**Background**
Pharmaceutical quality laboratories check how fast tablets and capsules dissolve. They stir them in warm medium to the US and Chinese pharmacopoeias, and often have two products to test at once. We need a bench-top tablet dissolution tester with twelve stirred positions, of the paddle type (USP apparatus 2). It is a mid-priced instrument: cost matters, but repeatable results matter more. We expect to build 120 a year.

**Goals**
- Run two groups of six positions, each at its own speed and temperature.
- Stir at 25 to 250 rpm, within 4%.
- Hold the medium at 37 °C, within 0.5 °C, and be ready within 90 minutes of filling at 20 °C.
- Hold each paddle 25 mm above the vessel's bottom, within 2 mm, and its shaft within 2 mm of the vessel's axis.
- Keep the vessels covered, yet let the analyst drop in a dose up to 14 mm across, or draw a sample at least 10 mm from the glass, while the paddles turn.
- Let the analyst see every tablet during a test.
- Clear all paddles from the vessels within 30 seconds. Any vessel must then come out upright, by hand, without disturbing the others.
- Set the test, and print its record, at the machine.

**Constraints**
- Vessels: standard 1,000 mL glass, 101 mm bore, 185 mm deep, flange 126 mm across and 3.5 to 4.5 mm thick.
- Space: 1,100 mm wide and 750 mm deep, under a shelf 1,000 mm above the bench, in every position of use.
- Mass: 110 kg dry at most.
- Supply: one 230 V, 10 A socket.
- Media include 0.1 M hydrochloric acid. Spills must not reach mains parts.
- Powered movement must not press on a hand with more than 100 N. Nothing may drop when the power fails, and an emergency stop must be in reach.

# The design

**Twelve vessels on one bench**

The vessels set the plan. A 126 mm flange needs a holder about 138 mm square, so I take a pitch of 140 mm. One row of twelve would be 1,680 mm wide, against 1,100 allowed. Three rows of four would hide the middle vessels. Two rows of six, 150 mm apart, fit a machine 930 mm wide, and each half becomes one group.

For the heat I weigh twelve heated jackets against a water bath. Jackets need twelve heaters and twelve sensors, and hide the glass. A bath needs two of each. I make it from clear acrylic, cemented, with an 8 mm wall across the middle. Filled to its mark, each half holds 436 × 320 × 113 mm, or 15.8 L. With six litres of medium, warming by 17 K takes 21.8 × 4,186 × 17 = 1.55 MJ. A 500 W heater gives that in 52 minutes without losses, which leaves room under 90.

Each half has its own magnetic-drive pump and a heater in a stainless chamber behind the bath. At the pump's nominal 12 L/min, 500 W warms the water by 0.6 K a pass; holding temperature takes much less power, so the bath should stay even. Water leaves through a steel block under the floor and returns through the rear wall. A heater runs only while its float switch has water and its pump's tacho reads true; a 55 °C thermostat backs them up.

Warm, wet acrylic grows, by up to 4 mm over the bath's length on my estimate. The bath therefore stands on two runners, held by M5 screws in 9.5 mm holes and only snug. The vessel plate above may rise 1 mm on shoulder screws.

**Getting the paddles out**

At work a blade's foot is at 137 mm above the bench, and the lock rings' tops are at 306. I lift the whole head by 250 mm, so the blades hang 81 mm clear of the rings. A vessel lifted out upright, over the other rings, brings its rim to 494 mm, which needs at least another 107 mm. I don't put that into the column. Each shaft slides up by hand, 145 mm, once its nut is eased. A paddle can also wait above the medium that way.

With the head down, only 337 mm is left between the base and the bridge that carries the head. A single slide needs 250 mm of travel plus 154 mm over its carriages, 404 in all, and would pierce the head's top. Two slides of 125 mm need 279 mm each and fit on 300 mm rails. So the column has three nested stages. A screw lifts the middle one, and a pinion on it, running between two racks, moves the head twice as far.

I put the head at 33 kg, to be weighed. Through the doubler the screw carries 2 × 33 × 9.81 = 647 N, or about 690 N with the middle stage. Half the motor's 1.9 N m, on a Tr14x2 screw at 28% efficiency, gives 2π × 0.95 × 0.28 / 0.002 = 836 N. At 15 mm/s the head takes 17 seconds. A ball screw would need less torque, but also a brake. This screw's lead angle is 2.8°, so it holds by itself while friction stays above about 0.05.

The head's weight acts some 230 mm ahead of the rack that lifts it: 74 N m. Over carriages 112 mm apart that is 661 N, or 330 N on each of two, against a rating of 4.61 kN. Strength is easy there, though the bronze pinion's teeth, at 324 / (14 × 1 × 0.32) = 72 MPa, must still be checked for wear and fatigue. Sag is harder. I expect 0.7 to 1.6 mm at the head, so the lower stop is a bolt, set from under the base on the finished machine.

A self-locking screw would also hold a trapped hand. A ring load cell under the thrust bearings therefore weighs the head. A push of 50 N against it shows as 100 N at the screw; the lift then stops and backs off 20 mm. It moves only while its key is held.

**Stirring in step**

A 74.5 mm paddle in water at 250 rpm, with a power number of 2, takes 2 × 1,000 × 4.17² × 0.0745⁵ / 2π = 0.013 N m. I allow 0.05 for drag and thicker media, 0.3 N m for six. Twelve motors would mean twelve drivers for this small load. One closed-loop motor per group, at half of its 1.2 N m and geared 2:1, gives 1.2 N m at the spindles, four times the need. A toothed belt keeps all six at one speed. With three equal pulleys in line the belt would only graze the middle one, so five back idlers press it in; every pulley then has at least eight teeth in mesh.

Each hollow stainless spindle runs in two 6003 bearings, 48 mm between centres, in a hub on the 10 mm head plate. Shaft and rod are both 9.5 mm, so they slide through together. A slit collet grips the rod, and a knob on top is the depth stop, adjustable by 5 mm each way.

Each vessel holder shifts 1.5 mm each way and is locked on a plug gauge held in its spindle. What remains is 0.5 mm of play round the glass and about 0.07 mm from the shaft's guide, so 0.6 mm. The head's lean as it sags comes on top, and has to be worked out. If the acrylic vessel plate grows as much as the bath, the outer vessels move another 1.6 mm, and must be centred again; a holder that began in the middle can take back 1.5 of that.

The sampling port is the tightest spot. It stands 39 mm from the shaft. Further out, a 3 mm cannula would come nearer the glass than 10 mm: 50.5 − 39 − 1.5 = 10.0. Further in, its tube would meet the hub's flange, less than 1 mm away. The 16 mm bore takes the 14 mm dose. Shallow lids hang under the head and settle on the lock rings; two lit windows in each light the vessel below.

A cannula loose in that bore has nothing to spare: the vessel's 0.5 mm of play, or a lean, would bring it nearer the glass than 10 mm. So a steel guide stands on the head over each front port and the rear one behind it. One of its two tubes hangs in each port, so it can't turn, and holds the cannula 5 mm nearer the shaft: 50.5 − 34 − 1.5 = 15.0 mm, or 12.8 with the vessel 2.2 off centre. Play takes 0.9 mm between guide, ports and lids, and 0.8 at the tip of a cannula in its tube: 12.8 − 0.9 − 0.8 = 11.1 mm. There the cannula could reach the blade, so its hub stops on the guide. Two lengths go in the box: 240 mm under the hub for 900 mL of medium, ending 40 mm above the blade, and 262 mm for 500 mL, ending 18 mm above it. Neither is in the model yet. For a dose the guide is lifted off. A cannula must be drawn out before its paddle is slid up, since a blade turning above the medium would strike it.

**Making 120 a year**

The base, stage plates and head chassis are 6061 aluminium, routed or milled. The base in steel would add about 31 kg and take the machine past 110. The shell and rear housing are 2 mm 5052 sheet, laser cut, folded and powder coated; their number doesn't pay for large moulds. Holders, lock rings, lids and port tubes come to 1,440 of each, so these are moulded. The holder's bayonet lips are formed through windows in its floor, which saves slides in the mould. The column's covers are extruded, with thick corners that take screws. The wetted steel we make is 304, with 316 for the strainers and for the paddles, which stand in acid. The cannula guides, 720 a year, are folded from 1 mm 304 sheet, with their tubes welded in. Motors, rails, bearings, pumps, heaters, screen and 58 mm printer are bought.

Mains stays in the rear housing. Splash walls and gutters part it from the water, and mains parts on the wet side are potted. Only 24 V, earth and data go up to the head, on two 6 mm cables in rolling loops inside the column. The emergency stop, on the head's right side, drops the lift and stirrer relays directly.

**Building and reaching it again**

The lift drive goes on the base first, then the column, water circuit, bath and rear housing. The head is built complete on its plate and lowered onto the column; its shell goes on after that and, with the cannula guides and port tubes out, lifts off over the knobs. With the head half down, each holder is centred and locked from above. The stop bolt is set with the bath full and warm, and the knobs after that. For scrubbing the bath, four screws free the vessel plate. Cannula guides and port tubes lift out by hand.

**Against the brief**

- Two groups with their own speed and temperature: met.
- 25 to 250 rpm: met, with 1.2 N m for 0.3. The 4% is to be tested.
- 37 ± 0.5 °C, and ready in 90 minutes: to be tested; 52 minutes without losses.
- Paddle height: adjustable by 5 mm each way; to be tested with the head's sag. Centring: 0.6 mm on paper against 2 when set, but up to 2.2 at the outer vessels if they aren't centred again after the plate has grown, both without the head's lean; to be tested once that is worked out.
- Covered vessels with a 14 mm dose: met, though the port itself has no cap, only the guide's bar 3 mm above it. Sampling distance: met on paper with the guide, 11.1 mm at the worst against 10, which leaves 1.1 for a tube out of square and the head's lean. The cannula's lean, and its distance from the glass in an outer vessel with the paddle turning, are to be tested.
- Sight of the tablets: met for the front row. From the front, the rear ones are seen only through or between the front vessels, which is to be tested.
- Setting and printing at the machine: met.
- Clearing in 30 s: met, 17 s. Vessels out upright: met, but the paddle must first be slid up by hand, and for a rear vessel the paddle in front of it too. Cannulas over the vessel's way out must be drawn first: with the head up they end at 424 or 446 mm, and the rim has to pass at 494.
- Size: met. It is 969 mm wide over the stop button, 642 deep over the cord's plug, and 893 high with head and paddles fully up, against 1,100, 750 and 1,000.
- Mass: 86 kg estimated, to be weighed.
- Supply: met, about 1,200 W or 5.2 A, well under 10 A.
- Spills: to be tested.
- 0.1 M hydrochloric acid: open. Acetal doesn't resist it, so the holders and lock rings need another plastic. The 316 paddles can pit, and need a soak test, or a coating if they fail it.
- Force on a hand: set to 50 N, to be tested. Holding without power: by the screw's friction alone, with no brake, to be tested.
- Emergency stop: met, 90 mm behind the head's front edge and 367 to 617 mm above the bench.
- Pharmacopoeias: paddle and vessel are drawn to the USP; their sizes have still to be checked against the Chinese one.
- Cost: not costed.

design.py (build123d, millimetres) builds the pieces and their assembly, and ends with product, the parts list, where each made piece names the folder of its shop programs. Its other words: bodies: what moves as one, the first standing still; joins: how the copies of a body hold; joints: a tree, each at 0 in the pose drawn; stops: copies that meet at the end of a range; couples: gears, screws, belts and cables; followers: pushed along until they touch; cables: drawn only; order: each copy with the way it comes from, and how far; show: about six seconds of the product at work; carries: the load of its use; yearly: how many are made in a year; spec: the ratings, loads, sizes and flows of such a product; drives: what moves each axis; tools: tool points with their payload. Part 1 of 5:

FILE: design.py
"""Twelve-position tablet dissolution tester: two zones of six paddles, the head raised on its telescopic column."""

import math

from build123d import *


# ---------------------------------------------------------------- stations and base
WIDTH, FRONT, BACK = 930, -190, 390
PITCH, ROW = 140, 75
STATIONS = [((k - 2.5) * PITCH, y) for y in (-ROW, ROW) for k in range(6)]
SIDES = (-1, 1)
SHEET = BEND_R = 2
FOOT_H, BASE_T = 30, 15
DECK = FOOT_H + BASE_T
FEET = [(s * x, y) for x, y in ((400, -100), (230, 360)) for s in SIDES]  # the rear pair stands in, near the column
BASE_POCKETS = [(x, y, w, 145) for x, w in ((-275, 210), (0, 200), (275, 210)) for y in (-77.5, 87.5)]
BASE_POCKET_DEEP = 10
DOWEL_D, DOWEL_IN, DOWEL_SHORT = 5, 10, 6  # each dowel is shut in between a reamed and a drilled blind hole
GUTTER_X, GUTTER_Y, GUTTER, GUTTER_DEEP = 323, 290, (14, 190), 5  # a gutter parts each mains bay from the water circuit
WEEP_D, WEEPS = 11, [(s * x, y) for s in SIDES for x, y in ((60, 233), (200, 320), *[(GUTTER_X, GUTTER_Y + (k - 1.5) * 40) for k in range(4)])]  # they drain cable slot, deck and gutters

# ---------------------------------------------------------------- vessel table
TABLE_D, TABLE_T, TABLE_TOP = 380, 15, 290
CHEEK_T, CHEEK_H = 12, TABLE_TOP - TABLE_T - DECK
CHEEK_X = (WIDTH - CHEEK_T) / 2
HAND_SLOT, HAND_SLOT_Z = (190, 90), 115
CHEEK_SCREWS_Y, TABLE_SCREWS_Y, CHEEK_DOWEL_Y = (-135, 0, 135), (-100, 100), -115
TABLE_SHOULDER, TABLE_HOLE, INSERT_D, INSERT_L = 16, 7, 6, 10  # the plate may rise 1 mm on its shoulder screws as the warm, wet bath grows
SEAT_D, HOLDER_SHIFT = 112, 1.5  # each holder shifts each way with its screws and nuts, and is locked from above on a centring gauge
HOLDER_HOLE = 3 + 2 * HOLDER_SHIFT
HOLDER_NUT, HOLDER_NUT_R, HOLDER_NUT_T, NUT_POCKET_DEEP = (8, 12), 1.5, 4, 7  # a nut floats in its pocket under the plate, but can't turn there
TABLE_VENTS = [(s * 430, -108) for s in SIDES]  # one to a zone; each also takes a thermometer
HOLDER_SQUARE, HOLDER_R, HOLDER_H, HOLDER_FLOOR = 138, 78, 15, 3
HOLDER_POCKET_R, HOLDER_WINDOW, HOLDER_WALL = 67.5, 62, 2.5
HOLDER_SCREW_R = (HOLDER_R + HOLDER_POCKET_R) / 2
HOLDER_SINK_D, HOLDER_SINK, HOLDER_RIB = 6, 3.2, 9  # the screws' heads lie sunk in the posts
VESSEL_BORE, VESSEL_DEEP, VESSEL_WALL, VESSEL_FLANGE_D, VESSEL_FLANGE_T = 101, 185, 3, 126, 4  # USP <711> 1,000 mL vessel
VESSEL_RIM = TABLE_TOP + HOLDER_FLOOR + VESSEL_FLANGE_T
RING_D, RING_BORE, RING_H, RING_BAND, RING_STEP, RING_GAP = 128, 104, 8, 114, 0.6, 1
RING_Z = VESSEL_RIM + RING_GAP
CUSHION, CUSHION_FITTED = (120, 108, 8), 5.6  # squeezed by 30%, about 55 N; by 24 to 36% on flanges of 3.5 to 4.5
LUG_T, LUG_NOSE, LUG_ANGLE, LUG_LEAD, LUG_STOP, CORNER_ANGLES = 4, 1, 18, 14, 4, (45, 135, 225, 315)  # bayonet
LIP_R, LIP_Z = RING_D / 2 + 0.4, RING_Z + LUG_T - TABLE_TOP
SHUT_OFF = 5  # the lean of the windows under the lips, where the mould's halves shut on each other

# ---------------------------------------------------------------- bath and water circuit
BATH_W, BATH_FRONT, BATH_BACK, BATH_T = 900, -178, 162, 10
BATH_FOOT, BATH_FLOOR, BATH_RIM = 60, 72, TABLE_TOP - TABLE_T  # the vessel plate bears on the rim and the divider
BATH_H, BATH_INSIDE, BATH_Y = BATH_RIM - BATH_FOOT, BATH_BACK - BATH_FRONT - 2 * BATH_T, (BATH_FRONT + BATH_BACK) / 2
DIVIDER_T = 8
RUNNER_T, RUNNER_L, RUNNER_SCREWS_Y, RUNNER_HOLE = 15, 290, (-115, 115), 9.5  # wide holes let the warm, wet bath grow under its snug screws
RUNNER_WASHER_T = 2  # thick enough to span the hole
RUNNER_X = BATH_W / 2 - BATH_T - RUNNER_T / 2
DRAIN_X, DRAIN_Y, DRAIN_SQUARE, DRAIN_H, DRAIN_PORT = 140, -75, 35, 64, 11
GASKET_T, GASKET_FITTED = 2, 1.6  # rubber seals on acrylic, squeezed by a fifth
SEAL_T, HEATER_SEAL_T, BULKHEAD_L = 1.5, 2, 18  # copper rings on the steel ports; threads through the bath's wall
DRAIN_Z, DRAIN_RECESS = BATH_FLOOR - DRAIN_H, 27  # the block seats on the floor, its gasket in a recess
DRAIN_GUARD, DRAIN_GUARD_Y, DRAIN_GUARD_HOLES = (56, 88, 25), (-95, 285), [(s * 37, y) for s in SIDES for y in (5, 178)]
STRAINER_D, STRAINER_H, STRAINER_L, STRAINER_BORE, STRAINER_ROOF = 22, 7, 22, 11, 1.5
STRAINER_HOLE, STRAINER_HOLES_R, STRAINER_HOLES_Z, STRAINER_ANGLES = 4, 3.4, 3, range(30, 360, 60)  # ten holes, as wide together as the hose
G18, G14, G38, G34 = (9.728, 0.907), (13.157, 1.337), (16.662, 1.337), (26.441, 1.814)  # ISO 228 pipe threads: diameter, pitch
M16, NECK_DEEP, PORT_DEEP, PORT_BORE, DRAIN_BORE = (16, 1.5), 16, 14, 17, DRAIN_H - DRAIN_PORT + 4  # threads of the water fittings
HOSE_BORE, HOSE_D, CLAMP_IN = 12.7, 17.5, 8  # half-inch hoses, all straight, stretched over their tails
ELBOW_R, ELBOW_D, RISER_WINDOW = 10, 16, 30  # a barbed elbow turns each suction line up through the base to its pump
SOCKET_WAY, SOCKET_WAY_DEEP = (34, 130), 5  # room under the base for a deep socket or a ring spanner on each drain block's tail
TAIL_D, TAIL_BORE, BARB_D, BARB_L, SHORT_BARB, BARB_HEX = 13, 10, 14.3, 28, 20, 7
WET_Y, CHAMBER_X, BUFFER_H, BUFFER_PITCH = 264, 260, 30, 88  # pumps and heaters
PUMP_R, PUMP_PORT = 30, 13
CHAMBER_SQUARE, CHAMBER_H, CHAMBER_DEEP, HEATER_THREAD = 40, 125, 97, 14
CHAMBER_ROOF = CHAMBER_H + HEATER_SEAL_T - HEATER_THREAD
CHAMBER_IN, CHAMBER_OUT, CHAMBER_DRAIN = BUFFER_H + PUMP_PORT, CHAMBER_ROOF - TAIL_BORE / 2, 36  # the outlet reaches the roof, so that no air stays round the element
CHAMBER_PORTS = [((-1, 0, 0), CHAMBER_IN, G38), ((1, 0, 0), CHAMBER_IN, G38), ((0, -1, 0), CHAMBER_OUT, G38), ((0, 1, 0), CHAMBER_DRAIN, G14)]
CHAMBER_SCREWS, THERMOSTAT_PITCH, THERMOSTAT_Z, THERMOSTAT_H = [(-13, 0), (13, 0)], 24, 95, 16
MARK_X, MARK_Z, MARK_W, MARK_DEEP = (395, 427), 195, 3, 0.4  # the fill mark, read with the vessels out: 15.8 L a zone, which six vessels raise to 238, 37 under the rim
PROBE_Z, FLOAT_Z = 125, MARK_Z - 15  # the float lies under the mark and over the return, so that taking vessels out never reads as low

# ---------------------------------------------------------------- rear housing
HOUSING_FRONT, HOUSING_TOP, HOUSING_R, HOUSING_FLANGE = 191, 285, 10, 28
HOUSING_H = HOUSING_TOP - SHEET - DECK
HOUSING_FRONT_SCREWS = [(s * x, HOUSING_FRONT + 17) for x in (200, 400) for s in SIDES]  # housing fixings
FRONT_FLANGE = 25  # the front's foot runs right out to the hood's sides, and the hood's feet begin behind it
DECK_SEAL, DECK_SEAL_FITTED = (124, 6, 3), 2  # a sponge strip under that foot, squeezed by a third in its groove, keeps spills out of each mains bay
DECK_SEALS = [(s * 397, HOUSING_FRONT + 8.5) for s in SIDES]
HOOD_SCREWS = [(s * (WIDTH / 2 - 18), y) for y in (230, 350) for s in SIDES]
BREATHER = (-112, 235)
WALL_X, WALL_Y, WALL_W, WALL_H, WALL_FOOT, WALL_FOOT_W, WALL_T = 310, 290, 170, 228, 24, 140, 3  # splash walls that carry the electrics
WALL_SCREWS = [(-16, y) for y in (-55, 55)]
SUPPLY_Z, SUPPLY_HOLES = 120, [(y, z) for y in (-25, 25) for z in (-75, 75)]
DRIVER_SIZE, DRIVER_PITCH, LIFT_DRIVER_Z = (118, 75, 34), 112, 70  # drivers
POWER_BOARD, POWER_BOARD_Z, POWER_BOARD_POST, CONTROL_BOARD, BOARD_T, BOARD_INSET, STANDOFF_L = (160, 90), 180, (14, 0), (130, 90), 1.6, 5, 10  # boards and their sockets
POWER_PLUGS = {"supply": (68, 22), "head": (68, 1), "lift": (68, -21), "pump L": (26, 36), "pump R": (12, 36), "fan": (-2, 36), "link": (-20, 36), "relay L": (-72, 22), "relay R": (-72, 8),
               "limit low": (48, -36), "limit high": (34, -36), "float L": (21, -36), "float R": (10, -36), "load cell": (-10, -36), "probe L": (-34, -36), "probe R": (-58, -36)}
CONTROL_PLUGS = {"supply": (55, -11), "link": (56, 15), "stirrer L": (-2, 37), "stirrer R": (28, 37), "screen": (-35, -38), "printer": (-15, -38), "lamps": (8, -38), "stop": (30, -38)}
RELAY_AT, RELAY_PITCH, STRIP_AT, STRIP_PITCH = (385, 310), 47.6, (-390, 245), 60
EARTH_AT = {"inlet": (-420, 365), "strip": (-425, 268), "hood": (390, 365), "front": (390, 235)}  # a screw of its own for each earth wire
EARTH_STUD, HEAD_EARTH_AT, TOOTHED_T, TAG_T = (420, 100), (0, 345), 0.5, 0.8
INLET_AT, FAN_AT, FAN_PITCH = (-390, 140), (385, 200), 71.5  # rear wall

# ---------------------------------------------------------------- telescopic column
STROKE = 250
STAGE_L, STAGE_STEP, STAGE_CHAMFER, COLLAR_T = 304, 10, 15, 7
COLUMN_HALF, COLUMN_FRONT, COLUMN_BACK = 96, 205, 375
COVER_WALL, COVER_FACE, BAND, BAND_DEEP = 3, 4, (4, 37.5), 1.5
RAIL_L, RAIL_X, RAIL_H, RAIL_PITCH = 300, 38, 16, 40
BLOCK_L, BLOCK_HOLES, BLOCK_SPAN = 42, [(x, z) for x in (-12.5, 12.5) for z in (-10, 10)], 112
PLATE_T = (15, 12, 12)  # stage plates
STAGE_HALF = [COLUMN_HALF - k * STAGE_STEP for k in range(3)]
STAGE_FRONT = [COLUMN_FRONT + k * STAGE_STEP for k in range(3)]
STAGE_BACK = [COLUMN_BACK - sum(PLATE_T[:k]) - k * RAIL_H for k in range(3)]
PLATE_FACE = [back - t for back, t in zip(STAGE_BACK, PLATE_T)]
PLATE_MID = [back - t / 2 for back, t in zip(STAGE_BACK, PLATE_T)]
STAGE_Z = (DECK, 180, 328)
COLUMN_TOP = STAGE_Z[2] + STAGE_L
RAIL_HOLES = [(k - 3.5) * RAIL_PITCH for k in range(8)]
RAIL_Z = STAGE_L - RAIL_L / 2
BLOCK_Z = [[z + STAGE_L - 2 - BLOCK_L / 2 - drop for drop in (0, BLOCK_SPAN)] for z in STAGE_Z[:2]]
COVER_SCREWS_Z, COLLAR_SCREW_X, CORNER_INSET = (35, 95, 190, 280), 60, 10.5  # column fixings
SPINE_SCREWS_X, SPINE_DOWELS_X = (-70, 0, 70), (-84, 84)
MODULE, PINION_TEETH, RACK_TEETH, RACK_W, RACK_X, BACKLASH = 1, 20, 45, 14, 64, 0.08  # stroke doubler
TOOTH_PITCH = math.pi * MODULE
RACK_L, RACK_LINE = RACK_TEETH * TOOTH_PITCH, RAIL_H + PLATE_T[1] / 2 - MODULE * PINION_TEETH / 2
PINION_Z, PIN_D, PIN_L = BLOCK_Z[0][0], 6, 40
RACK_Z = (PINION_Z - (RACK_TEETH - 2.5) * TOOTH_PITCH, PINION_Z - 2.5 * TOOTH_PITCH)
RACK_HOLES = [RACK_L / 2 + k * 50 for k in (-1, 0, 1)]
INNER_TAIL, NECK_W = 10, 26
STOP_W, STOP_H, STOP_T, STOP_Z, STOP_SEAT, STOP_SCREWS_X = 36, 20, 12, 240, 5.5, (-9, 9)  # two blocks that meet at the top of the stroke
STOP_BOLT_L, STOP_RISE = 35, 1  # the low stop is screwed up from under the base, by as much as STOP_RISE, to take up the head's sag
SWITCH_X, FLAG_Z, FLAG_D, FLAG_L, SWITCH_PITCH = -71, 40, 3, 24, 20  # the flag breaks each beam about 1 mm before the hard stop
SWITCH_Z = (STAGE_Z[1] + FLAG_Z - STROKE / 2 + STOP_RISE, STAGE_Z[1] + FLAG_Z)
SCREW_Y, LEAD, LEAD_D, LEAD_FOOT, LEAD_TOP = 267, 2, 14, 145, 364  # Tr14x2 lift screw and its stand
STAND_GAP, STAND_T, STAND_D, STAND_H, STAND_SCREWS_Y = 58, 10, 57, 128, (-16, 16)
STAND_X = (STAND_GAP + STAND_T) / 2
LIFT_MOTOR_Z, MOTOR_PLATE_T, MOTOR_PLATE_SCREWS_Y = 122, 10, (-10, 10)
COUPLING_Z, COUPLING_SCREWS_Z = LIFT_MOTOR_Z + MOTOR_PLATE_T - 1, (5, 25)
THRUST_D, THRUST_BORE, THRUST_W, THRUST_LIP = 26, 10, 8, 3  # two 7000 angular-contact bearings, back to back; two jammed nuts clamp their inner rings
CELL_BORE, CELL_H = 15, 6  # a ring load cell under the bearings weighs the head, and so feels what stands in its way
CELL_GLAND, CELL_SLOT, CELL_SLOT_FLOOR = (4, 6), 6, THRUST_LIP + 0.5  # its gland and lead go down a slot that is open to the top
END_FLOAT = 0.3  # under the cap, 0.15 at the least: the outer rings slide in their seat, and only the head's weight lies on the cell
THRUST_Z, THRUST_H, THRUST_SPACER = DECK + STAND_H, THRUST_LIP + CELL_H + 2 * THRUST_W + END_FLOAT, THRUST_LIP + CELL_H + 1
THRUST_SEAT = THRUST_Z + THRUST_LIP + CELL_H
CAP_T, CAP_SCREWS, LOCK_NUT_H = 4, [(x, y) for x in (-16, 16) for y in (-16, 16)], 5
NUT_Z, NUT_D, NUT_L, NUT_FLANGE_D, NUT_FLANGE_T = 331, 26, 30, 44, 6  # nut and bracket
NUT_SCREWS = [(x, y) for x in (-12.5, 12.5) for y in (-12.5, 12.5)]
BRACKET_W, BRACKET_H, BRACKET_SCREWS_X = 38, 20, (-6.5, 6.5)
BRACKET_Z = NUT_Z + NUT_FLANGE_T
CABLE_SLOT, CABLE_SLOT_Y, CABLE_SLOT_DEEP = (242, 24), 233, 9  # cable ways
LOOM_D, LOOM_X, LOOM_FALL, LOOM_CLIMB = 6, 52, 237, 293
CLIP_T, CLIP_SCREW, CLIP_X = 1.2, 11, 13  # nylon P-clips
CLIP_AXIS = LOOM_D / 2 + CLIP_T
NEMA, NEMA_PITCH, NEMA_PILOT, NEMA_SHAFT = 56.4, 47.14, 38.1, 8  # NEMA 23 flange
NEMA_HOLES = [(x * NEMA_PITCH / 2, y * NEMA_PITCH / 2) for x in SIDES for y in SIDES]

# ---------------------------------------------------------------- head shell
HEAD_Z, HEAD_H, HEAD_FRONT, HEAD_R, LEAN = 565, 103, -230, 13, 15
HEAD_FLANGE, CHIN = 28, 65
HUMP_H, HUMP_HALF, HUMP_LEAN, HUMP_R, HUMP_BLEND, HUMP_FOOT = 33, 102, 8, 17, 12, 128
HUMP_BACK = -123
SCREEN, SCREEN_UP, SCREEN_STUDS = (153, 87), 69, [(x, y) for x in (-86, 86) for y in (-40, 40)]
PRINTER_AT, PRINTER_FACE, PRINTER_CUT = (-280, 50), (81, 61), (76.4, 54.4)
PANEL_HALF, PANEL_FRONT, PANEL_BACK, PANEL_LIP, LIGHT_D = 462, -185, 387, 16, 104
PANEL_SCREWS = [(s * (WIDTH / 2 - 18), y) for y in (-130, 110, 350) for s in SIDES]
COLUMN_GAP = 3
PANEL_Z, PANEL_BOLTS_Y = HEAD_Z - SHEET, (290, 345)
STOP_BUTTON_AT, STOP_BUTTON_HOLE = (-140, 52), 22.3  # on the head's right side, by its front corner, with nothing in the way of a hand
BUTTON_D, BUTTON_COLLAR, BUTTON_HEAD, BUTTON_NUT, BUTTON_RISE, BUTTON_TRAVEL, BUTTON_NECK, BUTTON_DEEP = 22, (29.5, 11), (30, 19), (29, 6), 39, 5, 13, 47
LID_D, LID_H, LID_RIM, LID_HUB, LID_WALL, LID_SCREW_R = 120, 9, 5, 24, 2.3, 35
LID_FLOAT, LID_PIN, LID_PIN_L = 3, 4, 16  # a lid hangs on three shoulder screws; with the head down it lies on its lock ring, lifted by 1.3
LID_Z = PANEL_Z - LID_FLOAT
LID_WINDOW, LID_WINDOW_ANGLE, LID_WINDOW_WALL = (16, 50), 60, 1.6
LID_ROOT = 1  # the radius at the foot of the walls and bosses under the diffuser
SAMPLE_AT, SAMPLE_BORE = (0, -39), 16  # a port over each vessel, toward the other row, for a tablet, a size 000 capsule, a 14 mm sinker, a cannula or a thermometer
TUBE_L, TUBE_WALL, TUBE_DRAFT, TUBE_SEAT, FUNNEL_D, FUNNEL_H = 125, 1.5, 0.5, -4.3, 30, 10  # its lining, from the lid up through the head
TUBE_D = SAMPLE_BORE + 2 * TUBE_WALL
CANNULA_GUIDE, CANNULA_GUIDE_L, CANNULA_GUIDE_T = (36, 56, 18), 104, 1  # it stands on the head over a front and a rear port, clear of their funnels as the lids float
CANNULA_Y, CANNULA_TUBE, CANNULA_TUBE_L = ROW + SAMPLE_AT[1] + 5, (5, 3.5), 127  # 5 nearer each shaft than the port's middle
DIFFUSER_D, DIFFUSER_T, LAMP_D, LAMP_BORE, LAMP_PLUG = 112, 1.5, 84, 26, (20, 22)  # lamps

# ---------------------------------------------------------------- head chassis
CHASSIS_Z, CHASSIS_T, CHASSIS_HALF, CHASSIS_FRONT, CHASSIS_BACK = 575, 10, 392, -120, 245
CHASSIS_TOP = CHASSIS_Z + CHASSIS_T
CHASSIS_WINDOWS = [(0, 0, 170, 42), (0, 158, 170, 52), *[(s * x, y, w, d) for s in SIDES for x, y, w, d in ((272, 0, 180, 42), (165, 162, 76, 70))]]
EAR_X, EAR_W = 432, 44
PILLARS = [(s * x, y) for x, y in ((165, 0), (165, 220), (EAR_X - 10, CHASSIS_FRONT + 12), (EAR_X - 10, CHASSIS_BACK - 12)) for s in SIDES]
SHELL_POSTS = [(s * (EAR_X - 10), y) for y in (CHASSIS_FRONT + EAR_W - 12, CHASSIS_BACK - EAR_W + 12) for s in SIDES]
SHELL_POST_D, PAD_T = 12, 3
SHELL_POST_H = HEAD_Z + HEAD_H - SHEET - PAD_T - CHASSIS_TOP
ARM_X, ARM_T, ARM_FRONT, ARM_BACK, ARM_H = 108, 12, -30, 362, COLUMN_TOP - CHASSIS_TOP
ARM_SCREWS_Y, ARM_DOWEL_Y, BRIDGE_SCREWS_Y, BRIDGE_DOWEL_Y = (-12, 130, 160, 188), 15, (232, 270, 348), 300
GUARD_HALF, GUARD_FRONT, GUARD_BACK, GUARD_R = ARM_X - ARM_T / 2, COLUMN_FRONT - COLUMN_GAP - SHEET, 382, 10
GUARD_Z, GUARD_H, GUARD_SCREWS_Y = (HEAD_Z + COLUMN_TOP) / 2, COLUMN_TOP - HEAD_Z - 2, (250, 320)
BRIDGE_T, BRIDGE_BACK, COLUMN_SCREWS_X, COLUMN_DOWELS_X = 12, GUARD_BACK + 2, (-50, 0, 50), (-64, 64)
BRIDGE_CLIPS = [(s * LOOM_X - 28, LOOM_CLIMB) for s in SIDES]
HUB_D, HUB_H, HUB_FLANGE_D, HUB_FLANGE_T, HUB_LIP, HUB_SCREW_R = 42, 65, 57, 5, 2, 25
HUB_Z = CHASSIS_Z + 0.5
BEARING_BORE, BEARING_D, BEARING_W, SPACER_L, WAVE_H = 17, 35, 10, 38, 1.7  # 6003-2RS
SPINDLE_SEAT = BEARING_BORE + 0.005  # k5
BEARING_TOP = HUB_LIP + 2 * BEARING_W + SPACER_L
SPINDLE_L, SPINDLE_FLANGE_D, SPINDLE_FLANGE_T, SPINDLE_GUIDE, SPINDLE_THREAD = 105.5, 22, 3, 40.5, (17, 1, 14)
SPINDLE_Z = HUB_Z + HUB_LIP - SPINDLE_FLANGE_T
SPINDLE_TOP = SPINDLE_Z + SPINDLE_L
COLLET_D, COLLET_CONE, COLLET_PROUD, COLLET_ANGLE, COLLET_SLIT = 14, 5, 5, 15, 1.5  # steep enough to let go when the sleeve nut is eased
BELT_PITCH, BELT_W, BELT_LAND, BELT_BACK, BELT_TOOTH = 5, 9, 0.572, 1.168, 2  # HTD 5M
SPINDLE_TEETH, MOTOR_TEETH, PULLEY_Z, PULLEY_HUB, PULLEY_FACE = 32, 16, 642, 8, 10.5
BELT_Z = PULLEY_Z + PULLEY_HUB + 1 + PULLEY_FACE / 2
IDLER_D, IDLER_BORE, IDLER_W, IDLER_Y = 32, 12, 10, 55  # 6201-2RS
POST_D, POST_H, POST_THREAD = 16, BELT_Z - IDLER_W / 2 - CHASSIS_TOP, 12
MOTOR_X, MOTOR_Y, MOTOR_Z, OMEGA = 2 * PITCH, 195.5, PULLEY_Z - 3, 24
MOUNT_T, MOUNT_W, MOUNT_D, MOUNT_SPAN = 3, 86, 64, 140
MOUNT_H, MOUNT_SLOTS = MOTOR_Z + MOUNT_T - CHASSIS_TOP, [(x, y) for x in (-59, 59) for y in (-18, 18)]
STIRRER_DRIVER_AT, CONTROL_BOARD_AT = (215, 315), (-365, 310)

# ---------------------------------------------------------------- stirring shafts
BLADE_H, BLADE_T, BLADE_R, BLADE_FOOT, BLADE_CORNER, BLADE_TURN = 19, 4, 41.5, 42, 1.2, 30  # USP apparatus 2
SHAFT_D, SHAFT_L, WORKING_HEIGHT = 9.5, 212, 25
PADDLE_Z = VESSEL_RIM - VESSEL_DEEP + WORKING_HEIGHT + STROKE
ROD_D, ROD_L, ROD_STUB, PILOT_D, PILOT_L = SHAFT_D, 138, 14, 7, 4  # as thick as the shaft, so that both slide through spindle and collet
SLEEVE_D, SLEEVE_Z, SLEEVE_TOP = 25, 665, 725
KNOB_D, KNOB_FLANGE_D, KNOB_H, KNOB_FLANGE_T = 20, 26, 30, 6
KNOB_GRIP, KNOB_TRIM, KNOB_SCREW_Z = 19, 5, 11  # the knob is the depth stop, set 5 up or down on the rod
KNOB_Z = PADDLE_Z + SHAFT_L + ROD_L - KNOB_GRIP
SHAFT_LIFT = LID_Z - LID_H - PADDLE_Z - BLADE_H  # by hand, up to the lid: a vessel needs 107 of it to come out upright

# ---------------------------------------------------------------- fasteners
COARSE = {3: 0.5, 4: 0.7, 5: 0.8, 6: 1.0, 8: 1.25, 10: 1.5}
CLEARANCE = {3: 3.4, 4: 4.5, 5: 5.5, 6: 6.6, 8: 9}
CAP_HEAD = {3: (5.5, 2.5), 4: (7, 3), 5: (8.5, 4), 6: (10, 5), 8: (13, 6)}  # head diameter, key
COUNTERBORE = {3: 6.5, 4: 8, 5: 10, 6: 11}
CLINCH_HOLE, STANDOFF_HOLE, PILLAR_HOLE, WASHER_T = 5.4, 4.2, 7.1, 1
UP, DOWN, LEFT, RIGHT, FORE, AFT = (0, 0, 1), (0, 0, -1), (-1, 0, 0), (1, 0, 0), (0, -1, 0), (0, 1, 0)
ON_FLOOR = (Align.CENTER, Align.CENTER, Align.MIN)


# ================================================================ modelling helpers
def site(point, out=UP):
    """A place on a face, its z pointing out of the material."""
    return Location(Plane(origin=point, x_dir=AFT if out[0] else RIGHT, z_dir=out))


def polar(radius, angle):
    return radius * math.cos(math.radians(angle)), radius * math.sin(math.radians(angle))


def block(x0, x1, y0, y1, z0, z1, mode=Mode.ADD):
    with Locations(((x0 + x1) / 2, (y0 + y1) / 2, (z0 + z1) / 2)):
        Box(abs(x1 - x0), abs(y1 - y0), abs(z1 - z0), mode=mode)


def disc(d, z0, z1, mode=Mode.ADD):
    with Locations((0, 0, (z0 + z1) / 2)):
        Cylinder(d / 2, abs(z1 - z0), mode=mode)


def outline(points, plane=Plane.XY):
    """A closed sketch through the points; a third number rounds that corner."""
    with BuildSketch(plane) as sketch:
        with BuildLine():
            Polyline(*[p[:2] for p in points], close=True)
        make_face()
        for p in points:
            if len(p) > 2:
                fillet(sketch.vertices().sort_by_distance((*p[:2], 0))[0], p[2])
    return sketch.sketch


def spun(points, mode=Mode.ADD):
    """Revolves a half section of (radius, z) about z."""
    revolve(outline(points, Plane.XZ), Axis.Z, mode=mode)


def both(half):
    """The points of a right half, followed by their mirror image."""
    return [*half, *[(-p[0], *p[1:]) for p in reversed(half)]]


def sink(points, out, steps):
    """Cuts the same stepped hole at each point; steps are (diameter, depth) from the mouth down."""
    section = Wire.make_polygon([(0, 0, 0), *[(d / 2, 0, -z) for d, z in steps], *([(0, 0, -steps[-1][1])] if steps[-1][0] else [])])
    tool = Solid.revolve(Face(section), 360, Axis.Z)
    with Locations(*[site(p, out) for p in points]):
        add(tool, mode=Mode.SUBTRACT)


def drilled(points, out, d, depth, blind=False):
    sink(points, out, [(d, 0), (d, depth), *([(0, depth + 0.3 * d)] if blind else [])])


def dowelled(points, out, deep, play=0.0):
    drilled(points, out, DOWEL_D + play, deep + 1, blind=True)


def tap_drill(d, pitch):
    return round((d - pitch) * 10 + 0.01) / 10


def tapped(points, out, d, depth, pitch=None, bore=None):
    """A blind thread, with its tap drill run on three pitches, or to the depth bore."""
    pitch = pitch or COARSE[d]
    core, bore = tap_drill(d, pitch), bore or depth + 3 * pitch
    sink(points, out, [(d, 0), (d, depth), (core, depth), (core, bore), (0, bore + 0.3 * core)])


def counterbored(points, out, d, seat, depth):
    sink(points, out, [(COUNTERBORE[d], 0), (COUNTERBORE[d], seat), (CLEARANCE[d], seat), (CLEARANCE[d], depth)])


def countersunk(points, out, d, depth):
    mouth = 2.24 * d + 0.1
    sink(points, out, [(mouth, 0), (CLEARANCE[d], (mouth - CLEARANCE[d]) / 2), (CLEARANCE[d], depth)])


def at_height(points, z):
    return [(*p, z) for p in points]


def about(centre, offsets):
    return [(centre[0] + x, centre[1] + y) for x, y in offsets]


def board_holes(size):
    return [(x * (size[0] / 2 - BOARD_INSET), y * (size[1] / 2 - BOARD_INSET)) for x in SIDES for y in SIDES]


def sector(r0, r1, angle, middle, z0, z1, mode=Mode.ADD, wall=0, draft=1.2):
    """A piece of a ring, grown all round by a wall, that narrows by its draft from z0 to z1."""
    with BuildSketch(Plane(origin=(0, 0, z0), x_dir=(*polar(1, middle), 0), z_dir=(0, 0, z1 - z0))) as shape:
        Circle(r1)
        Circle(r0, mode=Mode.SUBTRACT)
        Polygon((0, 0), polar(2 * r1, -angle / 2), polar(2 * r1, angle / 2), align=None, mode=Mode.INTERSECT)
        if wall:
            offset(amount=wall)
    extrude(shape.sketch, amount=abs(z1 - z0), taper=draft, mode=mode)


def hat_section(width, span, high, t):
    """A folded channel that stands on its two flanges."""
    half = width / 2
    return both([(half - t, high - t, t), (half - t, 0, 2 * t), (span / 2, 0), (span / 2, t), (half, t, t), (half, high, 2 * t)])


def at_lids(offsets):
    """Places on every lid. The front row stands half a turn round from the rear one."""
    return [(x + u * y / ROW, y + v * y / ROW) for x, y in STATIONS for u, v in offsets]


HOLDER_SCREWS = [polar(HOLDER_SCREW_R, a) for a in CORNER_ANGLES]
POWER_HOLES = [*board_holes(POWER_BOARD), POWER_BOARD_POST]
HUB_SCREWS = [polar(HUB_SCREW_R, a) for a in (0, 120, 240)]
LID_SCREWS = [polar(LID_SCREW_R, a) for a in (90, 230, 310)]
PANEL_BOLTS = [(s * ARM_X, y) for s in SIDES for y in PANEL_BOLTS_Y]
BRIDGE_DOWELS = [*[(x, PLATE_MID[2]) for x in COLUMN_DOWELS_X], *[(s * ARM_X, BRIDGE_DOWEL_Y) for s in SIDES]]
DRAIN_GUARD_SCREWS = [p for s in SIDES for p in about((s * DRAIN_X, 0), DRAIN_GUARD_HOLES)]
IDLERS = [(PITCH, -IDLER_Y), (2 * PITCH, -IDLER_Y), (MOTOR_X + OMEGA, IDLER_Y), (MOTOR_X - OMEGA, IDLER_Y), (PITCH, IDLER_Y)]
IDLER_AT = [(s * x, y) for s in SIDES for x, y in IDLERS]
CORNERS = [[(s * (half - CORNER_INSET), front + CORNER_INSET) for s in SIDES] for half, front in zip(STAGE_HALF, STAGE_FRONT)]
COLLAR_SCREWS = [[*CORNERS[k], *[(s * COLLAR_SCREW_X, PLATE_MID[k]) for s in SIDES]] for k in range(2)]
STAND_SCREWS = [(s * STAND_X, SCREW_Y + y) for s in SIDES for y in STAND_SCREWS_Y]
RUNNER_SCREWS = [(s * RUNNER_X, BATH_Y + y) for s in SIDES for y in RUNNER_SCREWS_Y]
CHEEK_SCREWS = [(s * CHEEK_X, y) for s in SIDES for y in CHEEK_SCREWS_Y]
TABLE_SCREWS = [(s * CHEEK_X, y) for s in SIDES for y in TABLE_SCREWS_Y]
CHEEK_DOWELS = [(s * CHEEK_X, CHEEK_DOWEL_Y) for s in SIDES]
BASE_DOWELS = [*CHEEK_DOWELS, *[(x, PLATE_MID[0]) for x in SPINE_DOWELS_X]]
BUFFERS = [(s * DRAIN_X, WET_Y + k * BUFFER_PITCH / 2) for s in SIDES for k in SIDES]
HEATER_SCREWS = [p for s in SIDES for p in about((s * CHAMBER_X, WET_Y), CHAMBER_SCREWS)]
WALL_FOOT_SCREWS = [(s * (WALL_X + x), WALL_Y + y) for s in SIDES for x, y in WALL_SCREWS]
RELAY_SCREWS = [(s * RELAY_AT[0], RELAY_AT[1] + k * RELAY_PITCH / 2) for s in SIDES for k in SIDES]
STRIP_SCREWS = about(STRIP_AT, [(s * STRIP_PITCH / 2, 0) for s in SIDES])
FAN_SCREWS = about(FAN_AT, [(x * FAN_PITCH / 2, z * FAN_PITCH / 2) for x in SIDES for z in SIDES])
MOUNT_SCREWS = [p for s in SIDES for p in about((s * MOTOR_X, MOTOR_Y), MOUNT_SLOTS)]
DRIVER_STUDS = [(s * STIRRER_DRIVER_AT[0] + k * DRIVER_PITCH / 2, STIRRER_DRIVER_AT[1]) for s in SIDES for k in SIDES]
FACE = Plane(origin=(0, HEAD_FRONT, 0), x_dir=RIGHT, z_dir=(0, -math.cos(math.radians(LEAN)), math.sin(math.radians(LEAN))))


# ================================================================ base, vessel table and bath
def socket_ways():
    with BuildSketch() as ways:
        with Locations(*[(s * DRAIN_X, DRAIN_Y) for s in SIDES]):
            RectangleRounded(*SOCKET_WAY, 7, align=(Align.CENTER, Align.MIN))
    return ways.sketch


def make_base_plate():
    with BuildPart() as base:
        with BuildSketch():
            with Locations((0, (FRONT + BACK) / 2)):
                RectangleRounded(WIDTH, BACK - FRONT, 5)
            for s in SIDES:
                with Locations((s * DRAIN_X, DRAIN_Y - 7)):  # the drain blocks hang through
                    RectangleRounded(52, 62, 7, mode=Mode.SUBTRACT)
                with Locations((s * DRAIN_X, WET_Y)):
                    RectangleRounded(RISER_WINDOW, RISER_WINDOW, 8, mode=Mode.SUBTRACT)
        extrude(amount=BASE_T)
        with BuildSketch(Plane.XY.offset(BASE_T)):
            with Locations((0, CABLE_SLOT_Y)):  # cables dip under the column's cover
                RectangleRounded(*CABLE_SLOT, 6.5)
        extrude(amount=-CABLE_SLOT_DEEP, mode=Mode.SUBTRACT)
        with BuildSketch(Plane.XY.offset(BASE_T)):
            with Locations(*[(s * GUTTER_X, GUTTER_Y) for s in SIDES]):
                RectangleRounded(*GUTTER, 6.5)
        extrude(amount=-GUTTER_DEEP, mode=Mode.SUBTRACT)
        with BuildSketch():
            for x, y, w, d in BASE_POCKETS:
                with Locations((x, y)):
                    RectangleRounded(w, d, 15)
        extrude(amount=BASE_POCKET_DEEP, mode=Mode.SUBTRACT)
        extrude(socket_ways(), amount=SOCKET_WAY_DEEP, mode=Mode.SUBTRACT)
        with BuildSketch(Plane.XY.offset(BASE_T)):
            with Locations(*DECK_SEALS):
                RectangleRounded(DECK_SEAL[0] + 4, DECK_SEAL[1] + 2, 3.5)
        extrude(amount=-DECK_SEAL_FITTED, mode=Mode.SUBTRACT)
        for d, points in (
                (10, FEET), (6, [(0, PLATE_MID[1])]),
                (4, [*BUFFERS, *HOUSING_FRONT_SCREWS, *WALL_FOOT_SCREWS, *RELAY_SCREWS, *EARTH_AT.values()]), (3, STRIP_SCREWS),
                (CLEARANCE[8], [(x, PLATE_MID[0]) for x in SPINE_SCREWS_X]),
                (CLEARANCE[5], [*CHEEK_SCREWS, *STAND_SCREWS, *HEATER_SCREWS]),
                (CLEARANCE[4], [*CORNERS[0], *HOOD_SCREWS]), (RUNNER_HOLE, RUNNER_SCREWS), (WEEP_D, WEEPS)):
            drilled(at_height(points, BASE_T), UP, d, BASE_T)
        dowelled(at_height(BASE_DOWELS, BASE_T), UP, DOWEL_IN)
        tapped(at_height(DRAIN_GUARD_SCREWS, 0), DOWN, 4, 7.5)
    return base.part


def make_drain_guard():
    """It covers a drain block and its hose under the base, and takes the knocks when the machine is moved."""
    with BuildPart() as guard:
        extrude(outline(hat_section(*DRAIN_GUARD, SHEET), Plane.XZ.offset(-DRAIN_GUARD_Y[0])), amount=DRAIN_GUARD_Y[1] - DRAIN_GUARD_Y[0], dir=AFT)
        drilled(at_height(DRAIN_GUARD_HOLES, SHEET), UP, CLEARANCE[4], SHEET)
    return guard.part


def make_cheek():
    with BuildPart() as cheek:
        with BuildSketch(Plane.YZ):
            Rectangle(TABLE_D, CHEEK_H, align=(Align.CENTER, Align.MIN))
            with Locations((0, HAND_SLOT_Z)):
                SlotOverall(*HAND_SLOT, mode=Mode.SUBTRACT)
        extrude(amount=CHEEK_T / 2, both=True)
        tapped([(0, y, 0) for y in CHEEK_SCREWS_Y], DOWN, 5, 17)
        drilled([(0, y, CHEEK_H) for y in TABLE_SCREWS_Y], UP, INSERT_D, INSERT_L + 1, blind=True)
        dowelled([(0, CHEEK_DOWEL_Y, 0)], DOWN, DOWEL_IN, 0.1)
        dowelled([(0, CHEEK_DOWEL_Y, CHEEK_H)], UP, DOWEL_IN, 0.1)
    return cheek.part


def make_vessel_plate():
    with BuildPart() as plate:
        with BuildSketch():
            RectangleRounded(WIDTH, TABLE_D, 2)
            with Locations(*STATIONS):
                Circle(SEAT_D / 2, mode=Mode.SUBTRACT)
        extrude(amount=TABLE_T)
        play = HOLDER_SHIFT + 0.1
        with BuildSketch():
            with Locations(*STATIONS), PolarLocations(HOLDER_SCREW_R, len(CORNER_ANGLES), CORNER_ANGLES[0]):
                RectangleRounded(*[size + 2 * play for size in HOLDER_NUT], HOLDER_NUT_R + play)
        extrude(amount=NUT_POCKET_DEEP, mode=Mode.SUBTRACT)
        drilled(at_height([p for c in STATIONS for p in about(c, HOLDER_SCREWS)], TABLE_T), UP, HOLDER_HOLE, TABLE_T)
        drilled(at_height(TABLE_VENTS, TABLE_T), UP, 8, TABLE_T)
        dowelled(at_height(CHEEK_DOWELS, 0), DOWN, DOWEL_IN)
        drilled(at_height(TABLE_SCREWS, TABLE_T), UP, TABLE_HOLE, TABLE_T)
    return plate.part


def lip_window(corner, mode):
    """The room under a lip. It widens down through the floor on its three open sides; its back is the post's wall."""
    spread = LIP_Z * math.tan(math.radians(SHUT_OFF))
    with BuildPart() as window:
        sector(LIP_R - 0.25 - spread, HOLDER_R, LUG_ANGLE + 1 + 2 * math.degrees(spread / LIP_R), corner, 0, LIP_Z, draft=SHUT_OFF)
        Cone(HOLDER_POCKET_R + 0.5, HOLDER_POCKET_R + 0.25, LIP_Z, align=ON_FLOOR, mode=Mode.INTERSECT)
    add(window.part, mode=mode)


def make_vessel_holder():
    """Four corner posts on a floor; each post has a bayonet lip, moulded through a window in the floor."""
    lean = math.tan(math.radians(1))
    with BuildPart() as holder:
        with BuildSketch():
            Rectangle(HOLDER_SQUARE, HOLDER_SQUARE)
        extrude(amount=HOLDER_H, taper=1)
        Cone(HOLDER_R, HOLDER_R - HOLDER_H * lean, HOLDER_H, align=ON_FLOOR, mode=Mode.INTERSECT)
        spun([(0, HOLDER_FLOOR), (HOLDER_POCKET_R, HOLDER_FLOOR, 0.8), (HOLDER_POCKET_R + (HOLDER_H - HOLDER_FLOOR) * lean, HOLDER_H), (0, HOLDER_H)], Mode.SUBTRACT)
        for plane in (Plane.XZ, Plane.YZ):  # finger windows
            extrude(outline(both([(HOLDER_WINDOW / 2, HOLDER_FLOOR), (HOLDER_WINDOW / 2 + 0.3, HOLDER_H + 1)]), plane), amount=HOLDER_R, both=True, mode=Mode.SUBTRACT)
        bore = VESSEL_BORE / 2 + VESSEL_WALL + 0.5
        spun([(0, 0), (bore, 0), (bore + 0.15, HOLDER_FLOOR), (0, HOLDER_FLOOR)], Mode.SUBTRACT)
        for corner in CORNER_ANGLES:
            sector(LIP_R, HOLDER_POCKET_R + 1, LUG_ANGLE, corner, LIP_Z, HOLDER_H)
            lip_window(corner, Mode.SUBTRACT)
        with BuildSketch():  # the posts are cored from below, on each side of the screw
            Circle(HOLDER_R - HOLDER_WALL)
            Rectangle(HOLDER_SQUARE - 2 * HOLDER_WALL, HOLDER_SQUARE - 2 * HOLDER_WALL, mode=Mode.INTERSECT)
            Circle(HOLDER_POCKET_R + HOLDER_WALL, mode=Mode.SUBTRACT)
            for turn, width in ((0, HOLDER_WINDOW + 2 * HOLDER_WALL), (90, HOLDER_WINDOW + 2 * HOLDER_WALL), (45, HOLDER_RIB), (135, HOLDER_RIB)):
                Rectangle(2 * HOLDER_R, width, rotation=turn, mode=Mode.SUBTRACT)
        extrude(amount=HOLDER_H - HOLDER_WALL, taper=0.7, mode=Mode.SUBTRACT)
        sink(at_height(HOLDER_SCREWS, HOLDER_H), UP, [(HOLDER_SINK_D + 0.15, 0), (HOLDER_SINK_D, HOLDER_SINK), (CLEARANCE[3] + 0.1, HOLDER_SINK), (CLEARANCE[3] - 0.15, HOLDER_H)])
    return holder.part


def make_lock_ring():
    """It presses the glass flange through its cushion. An eighth of a turn runs each lug's ramp and land under a lip of the holder, up to the stop on its tail."""
    r0, r1, band, lug, roof = RING_BORE / 2, RING_D / 2, RING_BAND / 2, HOLDER_POCKET_R - 0.4, CUSHION_FITTED - RING_GAP
    land, nose = (polar(lug, -angle)[1] for angle in (LUG_ANGLE / 2, LUG_ANGLE / 2 + LUG_LEAD))
    with BuildPart() as ring:
        for corner in CORNER_ANGLES:
            sector(r1 - 1, lug, LUG_LEAD + LUG_ANGLE + LUG_STOP / 2, corner - LUG_LEAD / 2 + LUG_STOP / 4, 0, LUG_T)
            ramp = outline([(land, LUG_T), (nose, LUG_NOSE), (nose, LUG_T)], Plane.YZ.offset(r0))
            extrude(Rot(0, 0, corner) * ramp, amount=r1 - r0 + 4, dir=(*polar(1, corner), 0), mode=Mode.SUBTRACT)
        for corner in CORNER_ANGLES:
            sector(r1 - 1.5, lug, LUG_STOP, corner + (LUG_ANGLE + LUG_STOP) / 2, 0, RING_H - 1)
        spun([(r0, 0), (r0 + 0.15, RING_H - RING_STEP, 1), (band - RING_STEP, RING_H - RING_STEP), (band, RING_H), (r1 - 0.15, RING_H, 0.8), (r1, 0),
              (r1 - 2.8, 0), (r1 - 2.95, roof, 0.6), (r0 + 2.45, roof, 0.6), (r0 + 2.3, 0)])
        for corner in CORNER_ANGLES:
            for k in (-1.5, -0.5, 0.5, 1.5):  # finger grips
                sector(r1 - 0.9, r1 + 2, 7.5, corner - 45 + k * 9.5, RING_H, 2, Mode.SUBTRACT)
    return ring.part


def make_bath_front():
    with BuildPart() as wall:
        Box(BATH_W, BATH_T, BATH_H, align=ON_FLOOR)
        with BuildSketch(Plane.XZ.offset(BATH_T / 2)):
            with Locations((sum(MARK_X) / 2, MARK_Z - BATH_FOOT)):
                SlotCenterToCenter(MARK_X[1] - MARK_X[0], MARK_W)
        extrude(amount=-MARK_DEEP, mode=Mode.SUBTRACT)
    return wall.part


def make_bath_back():
    with BuildPart() as wall:
        Box(BATH_W, BATH_T, BATH_H, align=ON_FLOOR)
        for d, x, z in ((17, CHAMBER_X, DECK + CHAMBER_OUT), (17, DRAIN_X, FLOAT_Z), (10, DRAIN_X, PROBE_Z)):  # for the G3/8 return and float switch and the G1/8 probe
            drilled([(s * x, BATH_T / 2, z - BATH_FOOT) for s in SIDES], AFT, d, BATH_T)
    return wall.part


def make_bath_end():
    with BuildPart() as wall:
        Box(BATH_T, BATH_INSIDE, BATH_H, align=ON_FLOOR)
    return wall.part


def make_bath_floor():
    with BuildPart() as floor:
        Box(BATH_W - 2 * BATH_T, BATH_INSIDE, BATH_T, align=ON_FLOOR)
        drilled([(s * DRAIN_X, DRAIN_Y - BATH_Y, BATH_T) for s in SIDES], UP, 16.5, BATH_T)
    return floor.part


def make_bath_divider():
    with BuildPart() as wall:
        Box(DIVIDER_T, BATH_INSIDE, BATH_RIM - BATH_FLOOR - BATH_T, align=ON_FLOOR)
    return wall.part


def make_bath_runner():
    with BuildPart() as runner:
        Box(RUNNER_T, RUNNER_L, BATH_FLOOR - DECK, align=ON_FLOOR)
        tapped([(0, y, 0) for y in RUNNER_SCREWS_Y], DOWN, 5, 17)
    return runner.part


def make_drain_block():
    with BuildPart() as drain:
        Box(DRAIN_SQUARE, DRAIN_SQUARE, DRAIN_H, align=ON_FLOOR)
        tapped([(0, 0, DRAIN_H)], UP, M16[0], NECK_DEEP, M16[1], bore=DRAIN_BORE)
        drilled([(0, 0, DRAIN_H)], UP, DRAIN_RECESS, GASKET_FITTED)
        tapped([(0, DRAIN_SQUARE / 2, DRAIN_PORT)], AFT, G38[0], PORT_DEEP, G38[1], bore=PORT_BORE)  # G3/8
    return drain.part


def make_strainer():
    """A hollow screw that draws the drain block to the floor; a tommy bar through its side holes turns it."""
    r = STRAINER_D / 2
    with BuildPart() as strainer:
        spun([(0, STRAINER_H), (r - 1, STRAINER_H), (r, STRAINER_H - 1), (r, 0), (6.9, 0), (6.9, -3), (8, -3), (8, 1 - STRAINER_L), (7, -STRAINER_L), (0, -STRAINER_L)])
        drilled([(0, 0, -STRAINER_L)], DOWN, STRAINER_BORE, STRAINER_L + STRAINER_H - STRAINER_ROOF)
        drilled(at_height([polar(STRAINER_HOLES_R, a) for a in range(0, 360, 90)], STRAINER_H), UP, STRAINER_HOLE, STRAINER_ROOF)
        with Locations((0, 0, STRAINER_HOLES_Z)):
            for a in STRAINER_ANGLES[:3]:
                with Locations(Rot(0, 0, a)):
                    Cylinder(STRAINER_HOLE / 2, 2 * STRAINER_D, rotation=(0, 90, 0), mode=Mode.SUBTRACT)
    return strainer.part

def make_heater_chamber():
    """Water enters at one side (the other is plugged), rises along the element and leaves at the front"""
    half = CHAMBER_SQUARE / 2
    with BuildPart() as chamber:
        Box(CHAMBER_SQUARE, CHAMBER_SQUARE, CHAMBER_H, align=ON_FLOOR)
        tapped([(0, 0, CHAMBER_H)], UP, G34[0], NECK_DEEP, G34[1], bore=CHAMBER_DEEP)  # G3/4
        for out, z, thread in CHAMBER_PORTS:
            tapped([(out[0] * half, out[1] * half, z)], out, thread[0], PORT_DEEP, thread[1], bore=PORT_BORE)  # G3/8 and G1/4
        tapped([(s * THERMOSTAT_PITCH / 2, half, THERMOSTAT_Z) for s in SIDES], AFT, 3, 6)
        tapped(at_height(CHAMBER_SCREWS, 0), DOWN, 5, 12)
    return chamber.part


# ================================================================ rear housing
def angle_section(long, short, t=SHEET):
    """A corner of sheet at the origin, bent round its own thickness: one leg up, the other toward +x (or -x)."""
    s = math.copysign(1, short)
    return [(0, long), (0, 0, 2 * t), (short, 0), (short, t), (s * t, t, t), (s * t, long)]


def make_housing_front():
    half, bend = WIDTH / 2 - SHEET, BEND_R + SHEET
    tab, gap, top = COLUMN_HALF + 0.5, 160, HOUSING_H + SHEET
    with BuildPart() as front:
        extrude(outline(both([(gap - 2, 0), (gap - 2, bend + 2), (gap, bend + 2), (gap, bend), (half, bend), (half, HOUSING_H),
                              (tab + 2, HOUSING_H), (tab + 2, top - bend - 2), (tab, top - bend - 2), (tab, top - bend)]), Plane.XZ), amount=SHEET, dir=AFT)
        for s in SIDES:
            extrude(outline(angle_section(bend + 1, FRONT_FLANGE), Plane.YZ.offset(s * gap)), amount=half - gap, dir=(s, 0, 0))
        extrude(outline([(p[0], top - p[1], *p[2:]) for p in angle_section(bend + 1, COLUMN_FRONT - HOUSING_FRONT - 0.5)], Plane.YZ), amount=tab, both=True)  # closes the top ahead of the column
        drilled([(x, y - HOUSING_FRONT, SHEET) for x, y in HOUSING_FRONT_SCREWS], UP, CLEARANCE[4], SHEET)
        drilled([(s * CHAMBER_X, 0, CHAMBER_OUT) for s in SIDES], FORE, 30, SHEET)
        drilled([(s * DRAIN_X, 0, FLOAT_Z - DECK) for s in SIDES], FORE, 16, SHEET)
        drilled([(EARTH_STUD[0], 0, EARTH_STUD[1] - DECK)], FORE, 4, SHEET)
    return front.part


def make_housing_wall():
    half, bend, nose, tail = WIDTH / 2, BEND_R + SHEET, HOUSING_FRONT + FRONT_FLANGE, BACK - HOUSING_R - 4
    with BuildPart() as wall:
        extrude(outline([(-half, HOUSING_FRONT), (-half, BACK, HOUSING_R), (half, BACK, HOUSING_R), (half, HOUSING_FRONT), (half - SHEET, HOUSING_FRONT),
                         (half - SHEET, BACK - SHEET, HOUSING_R - SHEET), (SHEET - half, BACK - SHEET, HOUSING_R - SHEET), (SHEET - half, HOUSING_FRONT)]), amount=HOUSING_H, dir=UP)
        for s in SIDES:
            block(s * half, s * (half - SHEET), nose, tail, 0, bend, Mode.SUBTRACT)
            for y in (nose, tail - 2):
                block(s * half, s * (half - SHEET), y, y + 2, 0, bend + 2, Mode.SUBTRACT)
            extrude(outline([(s * half + p[0], *p[1:]) for p in angle_section(bend + 1, -s * HOUSING_FLANGE)], Plane.XZ.offset(-nose - 2)), amount=tail - nose - 4, dir=AFT)
        drilled(at_height(HOOD_SCREWS, SHEET), UP, CLINCH_HOLE, SHEET)
        with BuildSketch(Plane.XZ.offset(-BACK)):  # rear openings
            with Locations((INLET_AT[0], INLET_AT[1] - DECK)):
                RectangleRounded(27.5, 47.5, 1)  # IEC 60320 C14 inlet with switch and fuse
            with Locations((FAN_AT[0], FAN_AT[1] - DECK), (INLET_AT[0], 180)):
                with GridLocations(8, 1, 8, 1):
                    SlotOverall(58, 4, rotation=90)
            with Locations(*[(x, z - DECK) for x, z in FAN_SCREWS]):
                Circle(CLEARANCE[5] / 2)
            with Locations(*[(s * CHAMBER_X, CHAMBER_DRAIN) for s in SIDES]):
                Circle(12)
            with Locations((EARTH_STUD[0], EARTH_STUD[1] - DECK)):
                Circle(2)
        extrude(amount=SHEET, mode=Mode.SUBTRACT)
    return wall.part


def make_housing_top():
    with BuildPart() as top:
        extrude(outline(both([(COLUMN_HALF + 1, COLUMN_BACK + 1), (COLUMN_HALF + 1, HOUSING_FRONT), (WIDTH / 2, HOUSING_FRONT), (WIDTH / 2, BACK, HOUSING_R)])), amount=SHEET, dir=UP)
        drilled([(*BREATHER, SHEET)], UP, 12, SHEET)
    return top.part


def splash_wall():
    with BuildPart() as wall:
        extrude(outline([(p[0] + WALL_T, *p[1:]) for p in angle_section(WALL_H, -WALL_FOOT - WALL_T, WALL_T)], Plane.XZ), amount=WALL_FOOT_W / 2, both=True)
        block(0, WALL_T, -WALL_W / 2, WALL_W / 2, 2 * WALL_T + 2, WALL_H)
        drilled(at_height(WALL_SCREWS, WALL_T), UP, CLEARANCE[4], WALL_T)
    return wall.part


def make_supply_wall():
    with BuildPart() as wall:
        add(splash_wall())
        drilled([(WALL_T, y, SUPPLY_Z + z) for y, z in SUPPLY_HOLES], RIGHT, CLEARANCE[4], WALL_T)
    return wall.part


def make_driver_wall():
    with BuildPart() as wall:
        add(splash_wall())
        drilled([(WALL_T, 0, LIFT_DRIVER_Z + s * DRIVER_PITCH / 2) for s in SIDES], RIGHT, 4, WALL_T)
        drilled([(WALL_T, y, POWER_BOARD_Z + z) for y, z in POWER_HOLES], RIGHT, STANDOFF_HOLE, WALL_T)
    return wall.part


def bare_board(size, holes):
    with BuildPart() as board:
        with BuildSketch():
            RectangleRounded(*size, 2)
            with Locations(*holes):
                Circle(1.6, mode=Mode.SUBTRACT)
        extrude(amount=BOARD_T)
    return board.part


def make_power_board():
    return bare_board(POWER_BOARD, POWER_HOLES)
